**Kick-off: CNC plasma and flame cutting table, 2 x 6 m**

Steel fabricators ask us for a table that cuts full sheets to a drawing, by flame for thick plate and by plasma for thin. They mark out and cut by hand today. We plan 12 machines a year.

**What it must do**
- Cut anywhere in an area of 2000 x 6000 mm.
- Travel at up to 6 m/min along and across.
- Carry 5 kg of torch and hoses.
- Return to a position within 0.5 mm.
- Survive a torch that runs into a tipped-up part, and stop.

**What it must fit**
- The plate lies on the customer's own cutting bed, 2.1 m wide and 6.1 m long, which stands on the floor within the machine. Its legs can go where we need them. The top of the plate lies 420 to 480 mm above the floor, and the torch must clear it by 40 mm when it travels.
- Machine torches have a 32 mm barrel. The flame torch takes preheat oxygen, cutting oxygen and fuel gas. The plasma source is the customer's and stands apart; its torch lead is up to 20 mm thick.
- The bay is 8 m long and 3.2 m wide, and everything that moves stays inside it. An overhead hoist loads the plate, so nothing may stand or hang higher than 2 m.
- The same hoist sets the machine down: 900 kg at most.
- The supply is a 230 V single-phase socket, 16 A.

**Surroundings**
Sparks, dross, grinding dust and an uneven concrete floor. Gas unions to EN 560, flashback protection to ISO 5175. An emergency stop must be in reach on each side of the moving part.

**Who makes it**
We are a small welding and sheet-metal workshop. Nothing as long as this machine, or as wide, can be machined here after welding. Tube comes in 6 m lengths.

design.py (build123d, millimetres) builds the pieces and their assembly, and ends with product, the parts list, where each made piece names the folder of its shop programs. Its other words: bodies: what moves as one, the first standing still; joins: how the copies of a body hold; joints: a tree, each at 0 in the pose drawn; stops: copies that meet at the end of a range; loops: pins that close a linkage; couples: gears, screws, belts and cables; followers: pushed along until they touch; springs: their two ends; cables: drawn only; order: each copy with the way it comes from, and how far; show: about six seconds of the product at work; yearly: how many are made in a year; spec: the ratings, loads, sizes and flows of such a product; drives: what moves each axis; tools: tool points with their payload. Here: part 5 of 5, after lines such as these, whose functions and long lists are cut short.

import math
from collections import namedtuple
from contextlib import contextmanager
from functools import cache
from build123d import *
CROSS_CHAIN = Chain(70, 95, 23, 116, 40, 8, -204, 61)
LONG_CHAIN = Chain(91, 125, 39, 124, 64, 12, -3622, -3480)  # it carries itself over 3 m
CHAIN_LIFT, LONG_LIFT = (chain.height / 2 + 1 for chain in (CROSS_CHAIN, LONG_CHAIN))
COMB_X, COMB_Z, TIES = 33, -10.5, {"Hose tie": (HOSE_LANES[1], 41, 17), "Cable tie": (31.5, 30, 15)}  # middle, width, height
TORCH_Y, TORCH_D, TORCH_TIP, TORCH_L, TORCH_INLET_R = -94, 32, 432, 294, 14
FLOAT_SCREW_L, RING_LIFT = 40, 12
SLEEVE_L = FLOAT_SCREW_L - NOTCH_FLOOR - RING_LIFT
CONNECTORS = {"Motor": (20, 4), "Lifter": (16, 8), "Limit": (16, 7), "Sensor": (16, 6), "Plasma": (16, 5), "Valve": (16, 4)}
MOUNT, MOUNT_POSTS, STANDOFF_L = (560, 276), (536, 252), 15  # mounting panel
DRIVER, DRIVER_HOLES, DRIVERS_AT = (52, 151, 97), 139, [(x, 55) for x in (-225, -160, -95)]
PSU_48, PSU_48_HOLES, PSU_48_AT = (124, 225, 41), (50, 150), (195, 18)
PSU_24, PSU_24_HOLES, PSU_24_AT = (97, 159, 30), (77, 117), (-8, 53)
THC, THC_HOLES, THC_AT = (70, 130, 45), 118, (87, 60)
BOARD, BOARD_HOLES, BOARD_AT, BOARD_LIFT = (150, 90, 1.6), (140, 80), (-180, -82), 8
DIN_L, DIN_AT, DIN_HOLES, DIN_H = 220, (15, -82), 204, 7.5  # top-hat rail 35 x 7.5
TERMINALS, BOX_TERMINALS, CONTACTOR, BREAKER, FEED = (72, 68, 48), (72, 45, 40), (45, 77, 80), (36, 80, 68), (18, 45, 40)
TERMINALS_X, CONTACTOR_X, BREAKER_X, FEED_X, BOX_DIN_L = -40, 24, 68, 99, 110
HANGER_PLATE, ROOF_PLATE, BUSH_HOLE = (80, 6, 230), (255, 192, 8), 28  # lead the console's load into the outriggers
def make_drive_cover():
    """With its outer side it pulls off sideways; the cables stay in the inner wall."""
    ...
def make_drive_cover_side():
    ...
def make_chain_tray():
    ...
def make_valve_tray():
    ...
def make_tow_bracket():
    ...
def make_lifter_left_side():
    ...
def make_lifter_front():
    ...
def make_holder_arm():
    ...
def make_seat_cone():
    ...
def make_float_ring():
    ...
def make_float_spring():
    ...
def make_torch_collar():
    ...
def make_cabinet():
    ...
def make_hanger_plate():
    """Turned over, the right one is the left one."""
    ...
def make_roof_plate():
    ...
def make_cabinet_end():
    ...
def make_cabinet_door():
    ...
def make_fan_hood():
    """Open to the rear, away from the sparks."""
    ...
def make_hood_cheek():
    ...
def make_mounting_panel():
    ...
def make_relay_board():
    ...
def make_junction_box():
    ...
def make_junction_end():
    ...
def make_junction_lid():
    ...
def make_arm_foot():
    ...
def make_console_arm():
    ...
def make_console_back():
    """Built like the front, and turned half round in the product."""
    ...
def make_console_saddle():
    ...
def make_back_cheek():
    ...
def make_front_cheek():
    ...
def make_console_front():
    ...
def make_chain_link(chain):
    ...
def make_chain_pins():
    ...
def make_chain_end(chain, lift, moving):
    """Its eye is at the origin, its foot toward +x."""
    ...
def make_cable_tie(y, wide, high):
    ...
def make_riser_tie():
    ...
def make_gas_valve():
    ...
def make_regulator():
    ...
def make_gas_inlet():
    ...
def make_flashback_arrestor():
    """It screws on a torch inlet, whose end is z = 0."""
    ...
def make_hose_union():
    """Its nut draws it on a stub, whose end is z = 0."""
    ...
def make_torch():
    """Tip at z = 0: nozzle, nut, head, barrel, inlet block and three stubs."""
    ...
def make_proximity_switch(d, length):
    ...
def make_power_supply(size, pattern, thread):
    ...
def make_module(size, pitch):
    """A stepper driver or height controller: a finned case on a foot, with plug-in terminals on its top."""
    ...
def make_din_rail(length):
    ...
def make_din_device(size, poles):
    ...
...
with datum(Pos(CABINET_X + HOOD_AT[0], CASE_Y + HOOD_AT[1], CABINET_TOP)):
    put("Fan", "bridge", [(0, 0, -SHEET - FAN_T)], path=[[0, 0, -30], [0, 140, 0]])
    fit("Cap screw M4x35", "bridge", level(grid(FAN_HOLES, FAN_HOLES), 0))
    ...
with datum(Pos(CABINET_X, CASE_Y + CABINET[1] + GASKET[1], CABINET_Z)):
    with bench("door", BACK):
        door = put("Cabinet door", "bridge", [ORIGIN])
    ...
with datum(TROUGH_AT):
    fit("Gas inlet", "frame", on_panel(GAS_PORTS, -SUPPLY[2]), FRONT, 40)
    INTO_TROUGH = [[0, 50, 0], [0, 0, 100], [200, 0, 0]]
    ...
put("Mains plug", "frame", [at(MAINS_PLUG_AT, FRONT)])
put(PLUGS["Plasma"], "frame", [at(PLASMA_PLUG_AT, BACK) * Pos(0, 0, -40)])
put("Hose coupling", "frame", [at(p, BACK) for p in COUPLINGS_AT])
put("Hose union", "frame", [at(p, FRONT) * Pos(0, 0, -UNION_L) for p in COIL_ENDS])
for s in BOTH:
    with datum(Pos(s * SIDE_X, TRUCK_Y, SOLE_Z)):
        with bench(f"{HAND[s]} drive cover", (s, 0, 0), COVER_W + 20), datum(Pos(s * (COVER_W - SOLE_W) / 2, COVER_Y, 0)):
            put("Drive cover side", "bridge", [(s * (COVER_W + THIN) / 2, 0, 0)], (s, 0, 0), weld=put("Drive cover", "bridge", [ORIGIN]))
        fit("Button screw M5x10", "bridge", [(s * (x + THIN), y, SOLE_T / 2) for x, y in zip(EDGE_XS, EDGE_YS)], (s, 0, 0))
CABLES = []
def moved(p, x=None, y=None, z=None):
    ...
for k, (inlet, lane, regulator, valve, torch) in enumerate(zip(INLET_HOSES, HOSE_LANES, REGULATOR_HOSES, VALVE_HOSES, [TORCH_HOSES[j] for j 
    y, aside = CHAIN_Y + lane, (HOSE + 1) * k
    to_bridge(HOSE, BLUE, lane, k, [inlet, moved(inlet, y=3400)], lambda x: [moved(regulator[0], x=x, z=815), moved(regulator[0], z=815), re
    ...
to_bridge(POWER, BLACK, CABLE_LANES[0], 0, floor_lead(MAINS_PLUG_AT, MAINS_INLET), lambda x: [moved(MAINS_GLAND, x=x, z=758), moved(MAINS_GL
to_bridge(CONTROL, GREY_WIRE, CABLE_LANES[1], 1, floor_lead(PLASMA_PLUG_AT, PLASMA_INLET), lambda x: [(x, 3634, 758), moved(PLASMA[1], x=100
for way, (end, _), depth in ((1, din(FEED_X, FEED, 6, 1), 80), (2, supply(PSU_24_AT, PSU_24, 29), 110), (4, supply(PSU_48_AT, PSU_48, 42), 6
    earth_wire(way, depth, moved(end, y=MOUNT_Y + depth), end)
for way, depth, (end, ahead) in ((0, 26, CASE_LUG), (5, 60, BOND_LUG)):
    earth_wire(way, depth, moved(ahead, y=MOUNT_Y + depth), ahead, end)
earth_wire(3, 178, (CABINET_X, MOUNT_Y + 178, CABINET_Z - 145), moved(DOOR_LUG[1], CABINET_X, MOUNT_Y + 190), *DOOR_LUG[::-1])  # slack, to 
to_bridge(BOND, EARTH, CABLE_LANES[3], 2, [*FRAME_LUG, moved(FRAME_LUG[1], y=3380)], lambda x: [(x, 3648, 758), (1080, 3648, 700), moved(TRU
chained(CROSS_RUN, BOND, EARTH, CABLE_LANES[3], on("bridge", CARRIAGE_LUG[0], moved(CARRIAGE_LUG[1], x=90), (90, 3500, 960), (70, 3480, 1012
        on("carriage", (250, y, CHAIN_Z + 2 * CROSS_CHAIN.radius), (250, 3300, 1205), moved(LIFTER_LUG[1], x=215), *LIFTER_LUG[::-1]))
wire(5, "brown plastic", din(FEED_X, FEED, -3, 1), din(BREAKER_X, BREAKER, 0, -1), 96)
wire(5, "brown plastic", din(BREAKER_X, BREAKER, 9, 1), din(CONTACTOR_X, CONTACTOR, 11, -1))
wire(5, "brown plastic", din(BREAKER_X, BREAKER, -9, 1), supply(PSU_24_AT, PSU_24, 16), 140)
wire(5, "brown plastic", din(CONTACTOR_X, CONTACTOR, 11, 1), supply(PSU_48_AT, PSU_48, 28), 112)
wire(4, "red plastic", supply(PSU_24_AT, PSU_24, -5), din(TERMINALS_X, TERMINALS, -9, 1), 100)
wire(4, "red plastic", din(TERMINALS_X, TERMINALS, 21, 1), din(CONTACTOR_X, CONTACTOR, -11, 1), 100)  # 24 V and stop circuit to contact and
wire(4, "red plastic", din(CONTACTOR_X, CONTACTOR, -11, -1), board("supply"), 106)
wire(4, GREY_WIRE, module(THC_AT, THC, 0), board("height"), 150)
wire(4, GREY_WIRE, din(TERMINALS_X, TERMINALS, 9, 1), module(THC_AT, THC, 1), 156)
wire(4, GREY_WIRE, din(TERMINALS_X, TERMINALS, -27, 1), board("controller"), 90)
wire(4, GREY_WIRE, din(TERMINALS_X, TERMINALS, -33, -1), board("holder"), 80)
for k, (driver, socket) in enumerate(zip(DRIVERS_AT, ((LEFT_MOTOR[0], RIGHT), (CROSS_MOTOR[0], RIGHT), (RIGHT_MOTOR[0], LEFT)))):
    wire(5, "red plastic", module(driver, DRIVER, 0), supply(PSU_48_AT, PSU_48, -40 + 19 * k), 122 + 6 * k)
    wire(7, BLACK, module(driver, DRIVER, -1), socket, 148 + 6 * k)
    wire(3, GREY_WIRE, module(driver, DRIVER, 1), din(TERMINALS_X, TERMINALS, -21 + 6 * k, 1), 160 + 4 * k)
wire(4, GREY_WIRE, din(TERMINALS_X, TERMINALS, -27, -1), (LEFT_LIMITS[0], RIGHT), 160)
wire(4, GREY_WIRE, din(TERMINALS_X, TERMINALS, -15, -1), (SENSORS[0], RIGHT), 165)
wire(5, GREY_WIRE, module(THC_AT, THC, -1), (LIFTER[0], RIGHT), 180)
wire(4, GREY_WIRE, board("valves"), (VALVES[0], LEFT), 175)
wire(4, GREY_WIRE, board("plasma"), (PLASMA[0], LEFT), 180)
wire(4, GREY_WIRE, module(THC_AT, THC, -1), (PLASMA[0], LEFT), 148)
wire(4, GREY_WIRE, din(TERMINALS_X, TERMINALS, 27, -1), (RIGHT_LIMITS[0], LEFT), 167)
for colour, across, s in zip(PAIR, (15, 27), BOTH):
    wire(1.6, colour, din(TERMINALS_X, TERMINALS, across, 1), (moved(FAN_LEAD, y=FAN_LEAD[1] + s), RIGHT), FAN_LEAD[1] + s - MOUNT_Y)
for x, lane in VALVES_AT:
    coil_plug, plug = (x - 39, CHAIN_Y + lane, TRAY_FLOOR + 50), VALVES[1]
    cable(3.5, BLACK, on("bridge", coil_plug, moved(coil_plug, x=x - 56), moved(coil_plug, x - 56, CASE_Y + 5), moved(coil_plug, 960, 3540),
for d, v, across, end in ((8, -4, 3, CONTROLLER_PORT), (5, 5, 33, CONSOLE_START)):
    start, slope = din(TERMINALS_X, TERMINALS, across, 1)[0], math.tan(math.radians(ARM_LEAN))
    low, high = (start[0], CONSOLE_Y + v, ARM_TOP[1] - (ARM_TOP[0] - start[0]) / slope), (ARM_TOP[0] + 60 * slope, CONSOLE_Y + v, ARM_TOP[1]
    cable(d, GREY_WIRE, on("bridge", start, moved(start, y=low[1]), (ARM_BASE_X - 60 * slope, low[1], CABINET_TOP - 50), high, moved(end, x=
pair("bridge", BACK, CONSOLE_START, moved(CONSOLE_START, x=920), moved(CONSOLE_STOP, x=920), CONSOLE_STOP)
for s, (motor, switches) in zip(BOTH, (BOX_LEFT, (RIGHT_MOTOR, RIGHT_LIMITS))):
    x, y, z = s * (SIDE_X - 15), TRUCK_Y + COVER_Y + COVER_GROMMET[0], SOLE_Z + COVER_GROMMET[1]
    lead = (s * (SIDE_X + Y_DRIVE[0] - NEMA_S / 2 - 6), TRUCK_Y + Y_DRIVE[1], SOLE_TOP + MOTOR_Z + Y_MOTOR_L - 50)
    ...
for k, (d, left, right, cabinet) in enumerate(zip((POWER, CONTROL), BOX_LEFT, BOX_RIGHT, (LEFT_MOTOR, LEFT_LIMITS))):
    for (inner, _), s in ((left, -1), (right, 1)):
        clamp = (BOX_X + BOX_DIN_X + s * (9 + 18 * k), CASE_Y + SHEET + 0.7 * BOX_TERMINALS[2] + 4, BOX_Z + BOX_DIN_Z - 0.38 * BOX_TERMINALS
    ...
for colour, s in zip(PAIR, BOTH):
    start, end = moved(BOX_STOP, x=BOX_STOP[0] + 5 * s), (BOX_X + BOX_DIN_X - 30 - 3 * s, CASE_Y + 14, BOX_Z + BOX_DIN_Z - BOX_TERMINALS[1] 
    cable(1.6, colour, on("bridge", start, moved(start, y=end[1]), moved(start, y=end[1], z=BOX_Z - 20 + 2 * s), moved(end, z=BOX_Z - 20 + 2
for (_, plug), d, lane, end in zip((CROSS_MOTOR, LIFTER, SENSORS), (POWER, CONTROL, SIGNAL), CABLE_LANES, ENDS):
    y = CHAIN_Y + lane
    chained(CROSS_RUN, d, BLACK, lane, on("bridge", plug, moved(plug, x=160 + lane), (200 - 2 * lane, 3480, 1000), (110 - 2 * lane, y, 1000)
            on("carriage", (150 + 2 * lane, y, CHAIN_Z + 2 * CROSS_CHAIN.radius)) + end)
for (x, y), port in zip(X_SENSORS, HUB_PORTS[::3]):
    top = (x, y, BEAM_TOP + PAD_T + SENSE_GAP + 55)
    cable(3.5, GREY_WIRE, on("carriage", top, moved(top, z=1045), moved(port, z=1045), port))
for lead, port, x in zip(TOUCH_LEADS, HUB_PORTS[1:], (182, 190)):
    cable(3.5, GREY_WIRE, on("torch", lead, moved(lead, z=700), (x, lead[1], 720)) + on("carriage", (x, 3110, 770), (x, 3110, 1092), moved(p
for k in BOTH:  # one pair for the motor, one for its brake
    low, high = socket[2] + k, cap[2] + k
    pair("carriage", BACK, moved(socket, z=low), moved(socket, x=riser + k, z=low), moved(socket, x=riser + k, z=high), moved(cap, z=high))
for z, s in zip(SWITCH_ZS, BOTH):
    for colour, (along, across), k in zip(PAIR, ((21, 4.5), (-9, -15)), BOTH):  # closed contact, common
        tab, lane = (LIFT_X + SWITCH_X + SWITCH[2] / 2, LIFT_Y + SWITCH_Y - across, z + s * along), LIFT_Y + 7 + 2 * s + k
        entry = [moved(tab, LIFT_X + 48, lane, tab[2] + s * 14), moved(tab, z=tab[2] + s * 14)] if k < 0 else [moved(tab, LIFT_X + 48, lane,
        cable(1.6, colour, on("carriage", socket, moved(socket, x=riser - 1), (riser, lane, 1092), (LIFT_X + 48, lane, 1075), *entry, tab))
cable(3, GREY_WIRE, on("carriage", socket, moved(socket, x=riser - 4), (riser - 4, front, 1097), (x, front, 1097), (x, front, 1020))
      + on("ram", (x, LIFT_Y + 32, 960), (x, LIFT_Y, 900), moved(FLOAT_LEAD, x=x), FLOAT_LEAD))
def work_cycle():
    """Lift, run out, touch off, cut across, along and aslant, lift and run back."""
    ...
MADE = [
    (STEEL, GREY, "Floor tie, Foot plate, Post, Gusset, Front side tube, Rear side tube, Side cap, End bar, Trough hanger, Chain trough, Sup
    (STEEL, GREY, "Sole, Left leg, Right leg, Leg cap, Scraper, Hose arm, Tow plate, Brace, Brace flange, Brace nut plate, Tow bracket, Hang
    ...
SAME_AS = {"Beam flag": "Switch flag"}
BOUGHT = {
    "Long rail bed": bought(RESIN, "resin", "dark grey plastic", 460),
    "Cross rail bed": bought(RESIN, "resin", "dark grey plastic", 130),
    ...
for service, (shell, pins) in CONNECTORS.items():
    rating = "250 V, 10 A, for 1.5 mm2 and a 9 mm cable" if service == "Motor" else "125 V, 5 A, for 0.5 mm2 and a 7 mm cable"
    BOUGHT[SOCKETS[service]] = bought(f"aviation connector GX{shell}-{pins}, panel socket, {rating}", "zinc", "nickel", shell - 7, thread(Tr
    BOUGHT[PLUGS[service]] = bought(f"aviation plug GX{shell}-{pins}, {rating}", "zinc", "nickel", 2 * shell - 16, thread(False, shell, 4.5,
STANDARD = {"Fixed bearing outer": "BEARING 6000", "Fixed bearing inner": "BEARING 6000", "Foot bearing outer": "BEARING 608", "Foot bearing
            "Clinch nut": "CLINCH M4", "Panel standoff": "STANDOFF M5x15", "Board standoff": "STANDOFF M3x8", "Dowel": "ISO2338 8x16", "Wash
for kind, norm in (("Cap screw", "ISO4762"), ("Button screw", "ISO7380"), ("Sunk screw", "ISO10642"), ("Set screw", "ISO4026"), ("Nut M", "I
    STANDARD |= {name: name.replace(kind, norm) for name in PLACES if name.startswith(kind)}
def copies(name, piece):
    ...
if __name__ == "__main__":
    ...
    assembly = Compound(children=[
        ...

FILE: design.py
        *copies("Plug", make_plug(*CONNECTORS["Lifter"])),  # Plug
        *copies("Earth terminal", make_earth_terminal()),  # Earth terminal
        *copies("Nut M5", make_nut(5, 8, 4.7)),  # Nut M5
        *copies("Lifter left side", make_lifter_left_side()),  # Lifter left side
        *copies("Lifter front", make_lifter_front()),  # Lifter front
        *copies("Holder arm", make_holder_arm()),  # Holder arm
        *copies("Seat cone", make_seat_cone()),  # Seat cone
        *copies("Float ring", make_float_ring()),  # Float ring
        *copies("Float sleeve", make_sleeve(8.2, 10, SLEEVE_L)),  # Float sleeve
        *copies("Float spring", make_float_spring()),  # Float spring
        *copies("Float screw", make_shoulder_screw(8, FLOAT_SCREW_L, 6, 11)),  # Float screw
        *copies("Touch switch", make_proximity_switch(8, 45)),  # Touch switch
        *copies("Touch switch nut", make_nut(8, 11, 3)),  # Touch switch nut
        *copies("Torch collar", make_torch_collar()),  # Torch collar
        *copies("Torch", make_torch()),  # Torch
        *copies("Flashback arrestor", make_flashback_arrestor()),  # Flashback arrestor
        *copies("Hose union", make_hose_union()),  # Hose union
        *copies("Tow bracket", make_tow_bracket()),  # Tow bracket
        *copies("Chain tray", make_chain_tray()),  # Chain tray
        *copies("Valve tray", make_valve_tray()),  # Valve tray
        *copies("Gas valve", make_gas_valve()),  # Gas valve
        *copies("Regulator", make_regulator()),  # Regulator
        *copies("Bulkhead nut", make_nut(16, 22, 4)),  # Bulkhead nut
        *copies("Chain fixed end", make_chain_end(CROSS_CHAIN, CHAIN_LIFT, False)),  # Chain fixed end
        *copies("Chain moving end", make_chain_end(CROSS_CHAIN, CHAIN_LIFT, True)),  # Chain moving end
        *copies("Chain link", make_chain_link(CROSS_CHAIN)),  # Chain link
        *copies("Chain pins", make_chain_pins()),  # Chain pins
        *copies("Hose tie", make_cable_tie(*TIES["Hose tie"])),  # Hose tie
        *copies("Cable tie", make_cable_tie(*TIES["Cable tie"])),  # Cable tie
        *copies("Long chain fixed end", make_chain_end(LONG_CHAIN, LONG_LIFT, False)),  # Long chain fixed end
        *copies("Long chain moving end", make_chain_end(LONG_CHAIN, LONG_LIFT, True)),  # Long chain moving end
        *copies("Long chain link", make_chain_link(LONG_CHAIN)),  # Long chain link
        *copies("Riser tie", make_riser_tie()),  # Riser tie
        *copies("Junction box", make_junction_box()),  # Junction box
        *copies("Clinch nut", make_clinch_nut()),  # Clinch nut
        *copies("Junction end", make_junction_end()),  # Junction end
        *copies("Short top-hat rail", make_din_rail(BOX_DIN_L)),  # Short top-hat rail
        *copies("Box terminals", make_din_device(BOX_TERMINALS, 12)),  # Box terminals
        *copies("Terminal blocks", make_din_device(TERMINALS, 12)),  # Terminal blocks
        *copies("Junction lid", make_junction_lid()),  # Junction lid
        *copies("Emergency stop", make_button(40, 39)),  # Emergency stop
        *copies("Button nut", make_sleeve(22, 29, 6)),  # Button nut
        *copies("Emergency stop contacts", make_button_contacts()),  # Emergency stop contacts
        *copies("Cabinet", make_cabinet()),  # Cabinet
        *copies("Cabinet end", make_cabinet_end()),  # Cabinet end
        *copies("Hanger plate", make_hanger_plate()),  # Hanger plate
        *copies("Roof plate", make_roof_plate()),  # Roof plate
        *copies("Snap bush", make_snap_bush(BUSH_HOLE, ROOF_PLATE[2])),  # Snap bush
        *copies("Panel standoff", make_sleeve(5, 7.1, STANDOFF_L)),  # Panel standoff
        *copies("Motor socket", make_socket(*CONNECTORS["Motor"])),  # Motor socket
        *copies("Motor plug", make_plug(*CONNECTORS["Motor"])),  # Motor plug
        *copies("Limit socket", make_socket(*CONNECTORS["Limit"])),  # Limit socket
        *copies("Limit plug", make_plug(*CONNECTORS["Limit"])),  # Limit plug
        *copies("Sensor socket", make_socket(*CONNECTORS["Sensor"])),  # Sensor socket
        *copies("Sensor plug", make_plug(*CONNECTORS["Sensor"])),  # Sensor plug
        *copies("Plasma socket", make_socket(*CONNECTORS["Plasma"])),  # Plasma socket
        *copies("Plasma plug", make_plug(*CONNECTORS["Plasma"])),  # Plasma plug
        *copies("Valve socket", make_socket(*CONNECTORS["Valve"])),  # Valve socket
        *copies("Valve plug", make_plug(*CONNECTORS["Valve"])),  # Valve plug
        *copies("Motor socket nut", make_nut(20, 23, 3)),  # Motor socket nut
        *copies("Gland", make_gland()),  # Gland
        *copies("Gland nut", make_nut(20, 26, 5)),  # Gland nut
        *copies("Arm foot", make_arm_foot()),  # Arm foot
        *copies("Console arm", make_console_arm()),  # Console arm
        *copies("Console back", make_console_back()),  # Console back
        *copies("Console saddle", make_console_saddle()),  # Console saddle
        *copies("Back cheek", make_back_cheek()),  # Back cheek
        *copies("Console front", make_console_front()),  # Console front
        *copies("Front cheek", make_front_cheek()),  # Front cheek
        *copies("Controller", make_controller()),  # Controller
        *copies("Start button", make_button(24, 14)),  # Start button
        *copies("Start button contacts", make_button_contacts()),  # Start button contacts
        *copies("Mounting panel", make_mounting_panel()),  # Mounting panel
        *copies("Board standoff", make_sleeve(3, 4.2, BOARD_LIFT)),  # Board standoff
        *copies("Drive supply", make_power_supply(PSU_48, PSU_48_HOLES, 4)),  # Drive supply
        *copies("Control supply", make_power_supply(PSU_24, PSU_24_HOLES, 3)),  # Control supply
        *copies("Earth bar", make_earth_bar()),  # Earth bar
        *copies("Relay board", make_relay_board()),  # Relay board
        *copies("Top-hat rail", make_din_rail(DIN_L)),  # Top-hat rail
        *copies("Stepper driver", make_module(DRIVER, DRIVER_HOLES)),  # Stepper driver
        *copies("Height controller", make_module(THC, THC_HOLES)),  # Height controller
        *copies("Contactor", make_din_device(CONTACTOR, 4)),  # Contactor
        *copies("Circuit breaker", make_din_device(BREAKER, 2)),  # Circuit breaker
        *copies("Mains terminals", make_din_device(FEED, 3)),  # Mains terminals
        *copies("Fan", make_fan()),  # Fan
        *copies("Nut M4", make_nut(4, 7, 3.2)),  # Nut M4
        *copies("Fan hood", make_fan_hood()),  # Fan hood
        *copies("Hood cheek", make_hood_cheek()),  # Hood cheek
        *copies("Cabinet door", make_cabinet_door()),  # Cabinet door
        *copies("Door gasket", make_door_gasket()),  # Door gasket
        *copies("Air filter", make_air_filter()),  # Air filter
        *copies("Gas inlet", make_gas_inlet()),  # Gas inlet
        *copies("Hose coupling", make_hose_coupling()),  # Hose coupling
        *copies("Mains plug", make_mains_plug()),  # Mains plug
        *copies("Drive cover", make_drive_cover()),  # Drive cover
        *copies("Drive cover side", make_drive_cover_side()),  # Drive cover side
        *copies("Cap screw M5x16", make_cap_screw(5, 16)),  # Cap screw M5x16
        *copies("Button screw M5x10", make_button_screw(5, 10)),  # Button screw M5x10
        *copies("Cap screw M5x20", make_cap_screw(5, 20)),  # Cap screw M5x20
        *copies("Cap screw M8x25", make_cap_screw(8, 25)),  # Cap screw M8x25
        *copies("Cap screw M10x16", make_cap_screw(10, 16)),  # Cap screw M10x16
        *copies("Cap screw M8x20", make_cap_screw(8, 20)),  # Cap screw M8x20
        *copies("Cap screw M4x30", make_cap_screw(4, 30)),  # Cap screw M4x30
        *copies("Cap screw M5x12", make_cap_screw(5, 12)),  # Cap screw M5x12
        *copies("Sunk screw M5x20", make_sunk_screw(5, 20)),  # Sunk screw M5x20
        *copies("Cap screw M6x20", make_cap_screw(6, 20)),  # Cap screw M6x20
        *copies("Cap screw M4x16", make_cap_screw(4, 16)),  # Cap screw M4x16
        *copies("Set screw M5x5", make_set_screw(5, 5)),  # Set screw M5x5
        *copies("Cap screw M6x60", make_cap_screw(6, 60)),  # Cap screw M6x60
        *copies("Cap screw M5x18", make_cap_screw(5, 18)),  # Cap screw M5x18
        *copies("Cap screw M4x18", make_cap_screw(4, 18)),  # Cap screw M4x18
        *copies("Cap screw M4x12", make_cap_screw(4, 12)),  # Cap screw M4x12
        *copies("Cap screw M5x60", make_cap_screw(5, 60)),  # Cap screw M5x60
        *copies("Button screw M3x16", make_button_screw(3, 16)),  # Button screw M3x16
        *copies("Button screw M4x8", make_button_screw(4, 8)),  # Button screw M4x8
        *copies("Cap screw M6x25", make_cap_screw(6, 25)),  # Cap screw M6x25
        *copies("Button screw M5x16", make_button_screw(5, 16)),  # Button screw M5x16
        *copies("Cap screw M6x12", make_cap_screw(6, 12)),  # Cap screw M6x12
        *copies("Button screw M4x6", make_button_screw(4, 6)),  # Button screw M4x6
        *copies("Button screw M3x4", make_button_screw(3, 4)),  # Button screw M3x4
        *copies("Button screw M4x10", make_button_screw(4, 10)),  # Button screw M4x10
        *copies("Button screw M3x6", make_button_screw(3, 6)),  # Button screw M3x6
        *copies("Cap screw M4x35", make_cap_screw(4, 35)),  # Cap screw M4x35
    ])

product = {
    "name": "CNC plasma and flame cutting table, 2 x 6 m",
    "yearly": 12,
    "pieces": {**{name: {"folder": SAME_AS.get(name, name).lower().replace(" ", "_"), "material": material, "finish": finish} for material, finish, names in MADE for name in names.split(", ")},
               **BOUGHT, **{name: {"bought": norm} for name, norm in STANDARD.items()}},
    "bodies": BODIES,
    "joins": JOINS,
    "joints": JOINTS,
    "stops": STOPS,
    "loops": LOOPS,
    "couples": COUPLES,
    "followers": FOLLOWERS,
    "springs": SPRINGS,
    # At half of its holding torque a bridge motor pushes with 1350 N and the carriage motor with 710 N; above 780 N a pinion lifts against its 285 N spring, and its keeper takes the rest.
    # The height controller's current limit of 2.4 A holds the lifter to about 900 N at a stall; 420 rpm on a lead of 4 give 28 mm/s.
    "drives": [{"joint": "Y", "by": ["Bridge motor-1", "Bridge motor rotor-1"], "rated": 700, "peak": 1350, "speed": 100},
               {"joint": "Y", "by": ["Bridge motor-2", "Bridge motor rotor-2"], "rated": 700, "peak": 1350, "speed": 100},
               {"joint": "X", "by": ["Carriage motor-1", "Carriage motor rotor-1"], "rated": 700, "peak": 710, "speed": 100},
               {"joint": "Z", "by": lifter_motor, "rated": 300, "peak": 900, "speed": 28}],
    "tools": [{"on": "Torch-1", "at": TORCH_AT, "payload_kg": 5}],

    # 230 V, 4 A: CEE plug, which is the disconnector, 3 x 1.5 mm2 in the long chain, mains terminals, breaker C10 with 30 mA trip, then the control supply, and through the contactor the drive supply.
    #   Earth: from its terminal to the earth bar, and from there to both supplies, the door and two screws in the cabinet's floor; from these, 4 mm2 in the long chain to the frame, and in the cross chain to the lifter.
    # 48 V, 12.5 A: drive supply to three 7.2 A drivers, 2 x 1.5 mm2 each. Motor cables are 4 x 1.5 mm2 on GX20-4 plugs of 10 A, with the screen under the shell's cable clamp.
    #   Left motor: driver 1, left socket 1, junction box. Carriage motor: driver 2, left socket 4, cross chain. Right motor: driver 3, right socket 3. No brakes, no encoders.
    # 24 V, 6.5 A: control supply to the terminals: controller (up the arm), fan and sensors, 1.4 A, fuse 2 A; through the contactor to the relay board, 3.9 A at most, fuse 5 A.
    #   Lifter motor (0.6 A running, 2.4 A at most), its brake (0.25 A), its end switches and the float switch: height controller, fed from the relay board; left socket 3, cross chain.
    #   Its eight pins: two for the motor, 24 V, 0 V, brake, float switch and one for each end switch. Gas valves: K3 to K5, right socket 4.
    #   Plasma start and divided arc voltage, under 10 V: K6 and height controller, right socket 1, long chain. With the flame torch the height is set by the float switch, and trimmed by the keys.
    # Controller inputs, over the terminals: left limits by junction box and left socket 2; right limits by right socket 2; carriage limits by hub, cross chain and left socket 5.
    # Stop circuit: both mushroom buttons in series with the contactor's coil, which the start button latches. It cuts the drives, the lifter, the gas and the plasma start.
    #   While the holder's ring is seated, its two touch switches (hub, left socket 5) hold K1 and K2, which lie in that latch and in the drivers' enable: a knock or a broken lead stops the machine.
    "cables": CABLES,
    "order": ORDERS[0],
    "show": work_cycle(),
    "spec": {"grams": 690000,
             "volts": 230, "watts": 850,
             # The gas runs from the inlets, and is shut inside the bought valves; only its way through the torch is listed
             "flows": [{"of": "oxygen", "bar": 6, "in": [TORCH_AT[0], TORCH_AT[1] - TORCH_INLET_R, TORCH_TIP + TORCH_L - 2], "out": moved(TORCH_AT, z=TORCH_TIP + 1), "bore": 1.2}]},
}
